**Product brief: face seal gland with tube butt weld end, 1/2 in**

**Who needs it and why**
- Builders of welded gas and vacuum lines need a joint that can be reopened.
- A valve or instrument must lift out sideways, without moving the tubing.
- The gland is the tube's half of that joint.

**Must fit**
- Tube: 316L, ASTM A269, 12.7 mm outside, 1.245 mm wall. Orbital butt weld without filler; the weld head needs 6 mm of straight outside at tube diameter.
- Coupling nut: 7/8-14 UNF, thread core 20.3 mm, back bore 15.5 mm. The lip of the back bore may be sharp.
- Body: 1/2 in soft-seal (L-ring) type. Its metal nose is up to 19.4 mm across and acts as the stop. A PTFE ring stands slightly proud of it. The supplier's drawing of the ring recess is still to come.

**Targets**
- Pressure: 180 bar at room temperature, 120 bar at 200 °C. Burst at least 4 times the room-temperature pressure.
- Vacuum: 10⁻⁵ mbar.
- Temperature: -40 to 200 °C.
- Bending from a tube that is leaned on: 5 N·m.
- Flow: 80 litres a minute at line conditions, at no more than 20 m/s.
- Length from sealing face to tube weld: 25 mm at most.
- Media: nitrogen, argon, helium, clean dry air. Nothing in the gas path may trap gas or dirt.

**Volume and cost**
- 20,000 a year.
- Middle price: buyers pay for cleanliness and tightness, but they compare.

**Maker**
- A fittings maker with CNC turning, milling, presswork, welding and inspection. Regular suppliers cover castings, forgings, sintered and moulded parts, heat treatment, plating and surface finishing.

---

**What the neighbours leave open**

The tube fixes one end of the gland, and the nut limits its outside. The body decides what the sealing face meets. I choose how the face is shaped, how thrust gets from the nut into the gland, and how the section grows from a thin tube to a flange.

Three loads matter: 180 bar inside, 5 N·m of bending from the tube, and the thrust that pressure puts on the nut. The ring's position is unknown, so I assume pressure reaches the edge of the 19.4 mm nose. The thrust is then 18 MPa x 296 mm² = 5.3 kN. Nut preload comes on top and has to be tested.

**A flat face, so the valve can slide out**

Any spigot that entered the body would force the tubing to move back before the valve came free. A raised bead, as used on metal gaskets, would either bite into the PTFE or land on the metal nose and hold the face off it. The recess depth would then no longer set the squeeze.

The face is therefore flat, from 10.4 to 19.4 mm across. A 0.1 mm chamfer at the bore's mouth spares the ring, and a 0.2 mm radius breaks the rim. The finish should be Ra 0.4 µm or finer, with circular tool marks only, since a radial scratch is a leak path.

**One piece or a ring welded on**

A separate flange ring could slide over the tube and be welded there. Its seam would come out at the sealing face or leave a pocket behind it, and the weld would pull the face out of flat. One solid piece has no seam and moves the only weld 21 mm away from the face.

The weld could also sit directly on the thick part behind the flange, for a shorter gland. That wall is 2.55 mm against the tube's 1.245 mm, a poor match for a weld without filler. A plain stub of the tube's own section solves this.

**The stub copies the tube**

The stub is 12.7 mm outside with a 10.2 mm bore, so its wall is 1.25 mm. The end is square and sharp, so that it closes on the tube without a gap.

A smaller bore would give a stronger stub. The flow target allows 9.3 mm, but that leaves a step of nearly 0.5 mm at the weld where dirt can lodge, and the tube would still be the weaker part. The bore therefore runs straight through at 10.2 mm.

At 180 bar the von Mises stress at the bore is √3 x 18 x 1.55 / 0.55 = 88 MPa, against a yield of 170 MPa. I rate the gland at 206 bar up to 20 °C, where the stress is 101 MPa and the factor on yield 1.7. At 232 °C, the upper limit I take for the PTFE ring, yield falls to about 117 MPa, so the same factor gives 140 bar there.

The stub's section modulus is 117 mm³, so 5 N·m adds 43 MPa. Simply added to the 88 MPa, that makes 131 MPa, still under yield. A 0.8 mm radius at the stub's root eases the stress where the thin section meets the thick one.

The stub is 13 mm long, of which 12.2 mm is straight. The weld head needs 6 mm; the rest gives the lathe a grip and keeps the weld away from the nut. Using the full 25 mm allowed would add 4 mm of stub that neither the head nor the lathe needs.

**Flange and shoulder inside the nut**

The flange is 19.8 mm across and passes the 20.3 mm thread core with 0.25 mm a side. It is 4 mm thick. Taken as a simple strip, with the thrust acting 1.28 mm outside its root, it bends at 54 MPa. At 2 mm thick the same sum gives about 217 MPa, which is over yield. The extra thickness also helps to keep the face flat under preload.

Behind it, a shoulder 15.3 mm across runs in the nut's 15.5 mm back bore. Without it, the flange rim would have to centre the gland against the thread crests and would scrape them.

**Room for a sharp lip**

The nut's lip bears on the flat back of the flange, from 15.5 to 19.4 mm across. That is 107 mm², so 5.3 kN presses at 50 MPa.

A turned corner always has a radius. With a plain 0.2 mm radius between shoulder and flange, a sharp lip would ride up on it by about 0.03 mm even when centred, and the nut would seat on a line. I undercut the shoulder instead: 0.2 mm deep, 0.6 mm wide, with the radius inside the cut. The flange's back is then flat right down to 15.3 mm. The lip can move 0.1 mm off centre, which brings its edge exactly to the start of that flat.

The wall under the undercut is 2.35 mm, with 2.2 times the stub's section modulus, so under bending from the tube the stub remains the weaker section.

**316L, turned from bar**

The tube is 316L, so the gland is too. The weld then joins like to like, and the low carbon content protects the weld zone from corrosion without heat treatment.

Casting or metal injection moulding would save chips, but pores can leak, hold gas and spoil the weld. Forging avoids pores, but needs dies and still leaves every working face to be machined. Turning from 21 mm bar uses about 65 g for a 15 g part. That is about a tonne of chips a year, which I accept for sound metal and no dies.

The lathe works in two holdings:

- First, with the bar in the collet, it cuts the weld end, outside, undercut and bore. The diameters rise toward the collet, and a 45° run-in lets the finishing tool ramp into the undercut.
- After parting, a collet grips the stub and the sealing face is cut fine.

Electropolishing and passivation follow. Tumbling is ruled out, because it would round the weld edge and dent the face.

**Bought parts and installation**

The gland contains no bought parts. The nut, body, ring and tube are supplied separately. On site the order is:

1. Square and deburr the tube.
2. Slide the nut over the stub, thread toward the sealing face. The flange stops it coming off forwards; after welding it can still slide back along the tube.
3. Purge with argon and weld, with the PTFE ring kept away from the heat.
4. Seat the ring, bring the faces together and tighten the nut.
5. Leak test with helium.

**Check against the brief**

- Tube fit: met at nominal size, with 12.2 mm of straight outside. The stub's diameter and wall tolerances still have to be matched to the tube's.
- Nut fit: met at nominal size. A sharp lip fully off centre has no margin left, so the shoulder's tolerance matters and must be set together with those of the undercut and back bore.
- Body fit: to be tested. The flat matches the 19.4 mm nose exactly, so a slight offset puts a sliver of the nose over the rim radius. The ring recess is still unknown; the supplier's drawing has to show that the ring lands on the flat before the gland is released.
- 180 bar cold and 120 bar at 200 °C: met by calculation for the gland's wall, at 88 and 59 MPa. The flange under added preload and the joint are to be tested.
- Burst: met by calculation for the gland without preload; the joint is to be tested. For the stub, 485 MPa x ln(12.7 / 10.2) is about 1,060 bar, or 5.9 times 180 bar. At 4 times 180 bar the flange bends at about 217 MPa, under the tensile strength of 485 MPa.
- Bending: met by calculation for the stub. With pressure it sees 131 MPa cold, against 170, and 59 + 43 = 102 MPa at 200 °C, against at least 117. Whether the joint stays tight under it is to be tested.
- Vacuum: to be tested with helium.
- -40 to 200 °C: met by the metal; the seal is to be tested.
- Flow: met, 16.3 m/s at 80 litres a minute, against 20 m/s allowed.
- Length: met, 21 mm.
- Sideways removal: met on the gland's side, as nothing projects past the face. The body's ring stands slightly proud and has to slip past it. Whether it can with the tubing still is open: compare the ring's height with the play in the line, then try it.
- Media: met by the metal, as 316L resists all four gases.
- No traps: met within the gland. The thin gap between face and nose inside the ring can trap gas and stays open: its size has to be worked out from the recess drawing, and the buyer asked whether it is allowed.
- Volume: suits bar turning; capacity is not worked out, and needs the cycle time of both holdings.
- Price: not costed; bar, turning, finishing and inspection have yet to be priced.

Two trade-offs remain. A scratched face means cutting the gland off and welding on a new one. The flat face also rules out metal gaskets.

design.py (build123d, millimetres) builds the pieces and their assembly, and ends with product, the parts list, where each made piece names the folder of its shop programs. Its other words: bodies: what moves as one, the first standing still; order: each copy with the way it comes from, and how far; stands: false if it is held, hung or bolted down; mounted: what a wall, door or bench holds; part_of: the larger machine; yearly: how many are made in a year; spec: the ratings, loads, sizes and flows of such a product.

FILE: design.py
"""Flat-faced gland of a 1/2 in L-ring face seal coupling, with a tube butt weld end."""
from build123d import *


STUB_D = 12.7  # butt weld end for 1/2 x 0.049 in tube, ASTM A269
BORE_D = 10.2  # the tube's bore; runs straight through to a square weld end
FLANGE_D = 19.8  # passes the 7/8-14 UNF thread of the 1/2 in face seal nut
FLANGE_T = 4.0
SHOULDER_D = 15.3  # centres in the 15.5 back bore of that nut
SHOULDER_L = 4.0
LENGTH = 21.0
STUB_ROOT_R = 0.8  # eases bending stress from the tube
RELIEF_W = 0.6  # undercut behind the flange, with a 45 degree run-in
RELIEF_R = 0.2  # its radius and depth, so that even a sharp nut lip seats flat
EDGE_R = 0.2  # rims of flange and shoulder; the weld end stays sharp
MOUTH_BREAK = 0.1  # spares the L-ring
COLD_C, ROOM_C, HOT_C = -53, 20, 232  # the PTFE L-ring sets both limits
WORKING_BAR, HOT_BAR = 206, 140  # up to ROOM_C and at HOT_C: the stub yields at 1.7 times each

SHOULDER_END = FLANGE_T + SHOULDER_L
RELIEF_END = FLANGE_T + RELIEF_W
RELIEF_D = SHOULDER_D - 2 * RELIEF_R
AXIS_HEIGHT = FLANGE_D / 2


def make_gland():
    """Axis along z: sealing face at z = 0, weld end at z = LENGTH."""
    with BuildPart() as gland:
        for diameter, end in ((FLANGE_D, FLANGE_T), (SHOULDER_D, SHOULDER_END), (STUB_D, LENGTH)):
            with BuildSketch():
                Circle(diameter / 2)
            extrude(amount=end)
        Hole(BORE_D / 2)
        with BuildSketch(Plane.XZ):
            Polygon((RELIEF_D / 2, FLANGE_T), (SHOULDER_D / 2, FLANGE_T), (SHOULDER_D / 2, RELIEF_END),
                    (RELIEF_D / 2, RELIEF_END - RELIEF_R), align=None)
        revolve(axis=Axis.Z, mode=Mode.SUBTRACT)

        def rim(diameter, z):
            circles = gland.edges().filter_by(GeomType.CIRCLE)
            return min(circles, key=lambda e: abs(2 * e.radius - diameter) + abs(e.arc_center.Z - z))

        fillet(rim(STUB_D, SHOULDER_END), STUB_ROOT_R)
        fillet([rim(RELIEF_D, FLANGE_T), rim(RELIEF_D, RELIEF_END - RELIEF_R)], RELIEF_R)
        fillet([rim(FLANGE_D, 0), rim(FLANGE_D, FLANGE_T), rim(SHOULDER_D, SHOULDER_END)], EDGE_R)
        chamfer(rim(BORE_D, 0), MOUTH_BREAK)
    return gland.part


if __name__ == "__main__":
    assembly = Compound(children=[
        Location((0, 0, AXIS_HEIGHT), (0, 90, 0)) * make_gland(),  # Gland-1
    ])

product = {
    "name": "Face seal gland, 1/2 in, tube butt weld",
    "yearly": 20000,
    "pieces": {"Gland": {"folder": "gland", "material": "stainless steel 316L", "finish": "stainless steel"}},
    "bodies": {"gland": ["Gland-1"]},
    "order": [{"put": ["Gland-1"]}],
    "part_of": "face seal coupling of a welded gas line",
    "stands": False,
    "mounted": ["Gland-1"],  # held by its tube weld and the coupling's nut, not a wall
    "spec": {
        "size": [LENGTH, FLANGE_D, FLANGE_D],
        "grams": 15,
        "mates": [
            ["Gland-1", "weld end 12.7", [LENGTH, 0, AXIS_HEIGHT], [1, 0, 0]],
            # Seals on the PTFE ring in the nose of a 1/2 in L-ring body; it takes no metal gasket
            ["Gland-1", "flat face for 1/2 L-ring body with PTFE ring", [0, 0, AXIS_HEIGHT], [-1, 0, 0]],
            ["Gland-1", "seat for coupling nut with back bore 15.5", [FLANGE_T, 0, AXIS_HEIGHT], [1, 0, 0]],
        ],
        "vacuum": ["Gland-1"],
        "wetted": ["Gland-1"],
        "meets": ["N2", "Ar", "He", "clean dry air"],
        "mbar": 1e-6,
        "bar": WORKING_BAR,
        "range_c": [COLD_C, HOT_C],
        "bar_at_c": [[WORKING_BAR, COLD_C], [WORKING_BAR, ROOM_C], [HOT_BAR, HOT_C]],
        "loads": [{"in": "Gland-1", "bar": WORKING_BAR, "at_c": ROOM_C},
                  {"in": "Gland-1", "bar": HOT_BAR, "at_c": HOT_C}],
        "flows": [{"of": "nitrogen", "bar": WORKING_BAR, "bore": BORE_D,
                   "in": [1, 0, AXIS_HEIGHT], "out": [LENGTH - 1, 0, AXIS_HEIGHT]}],
    },
}
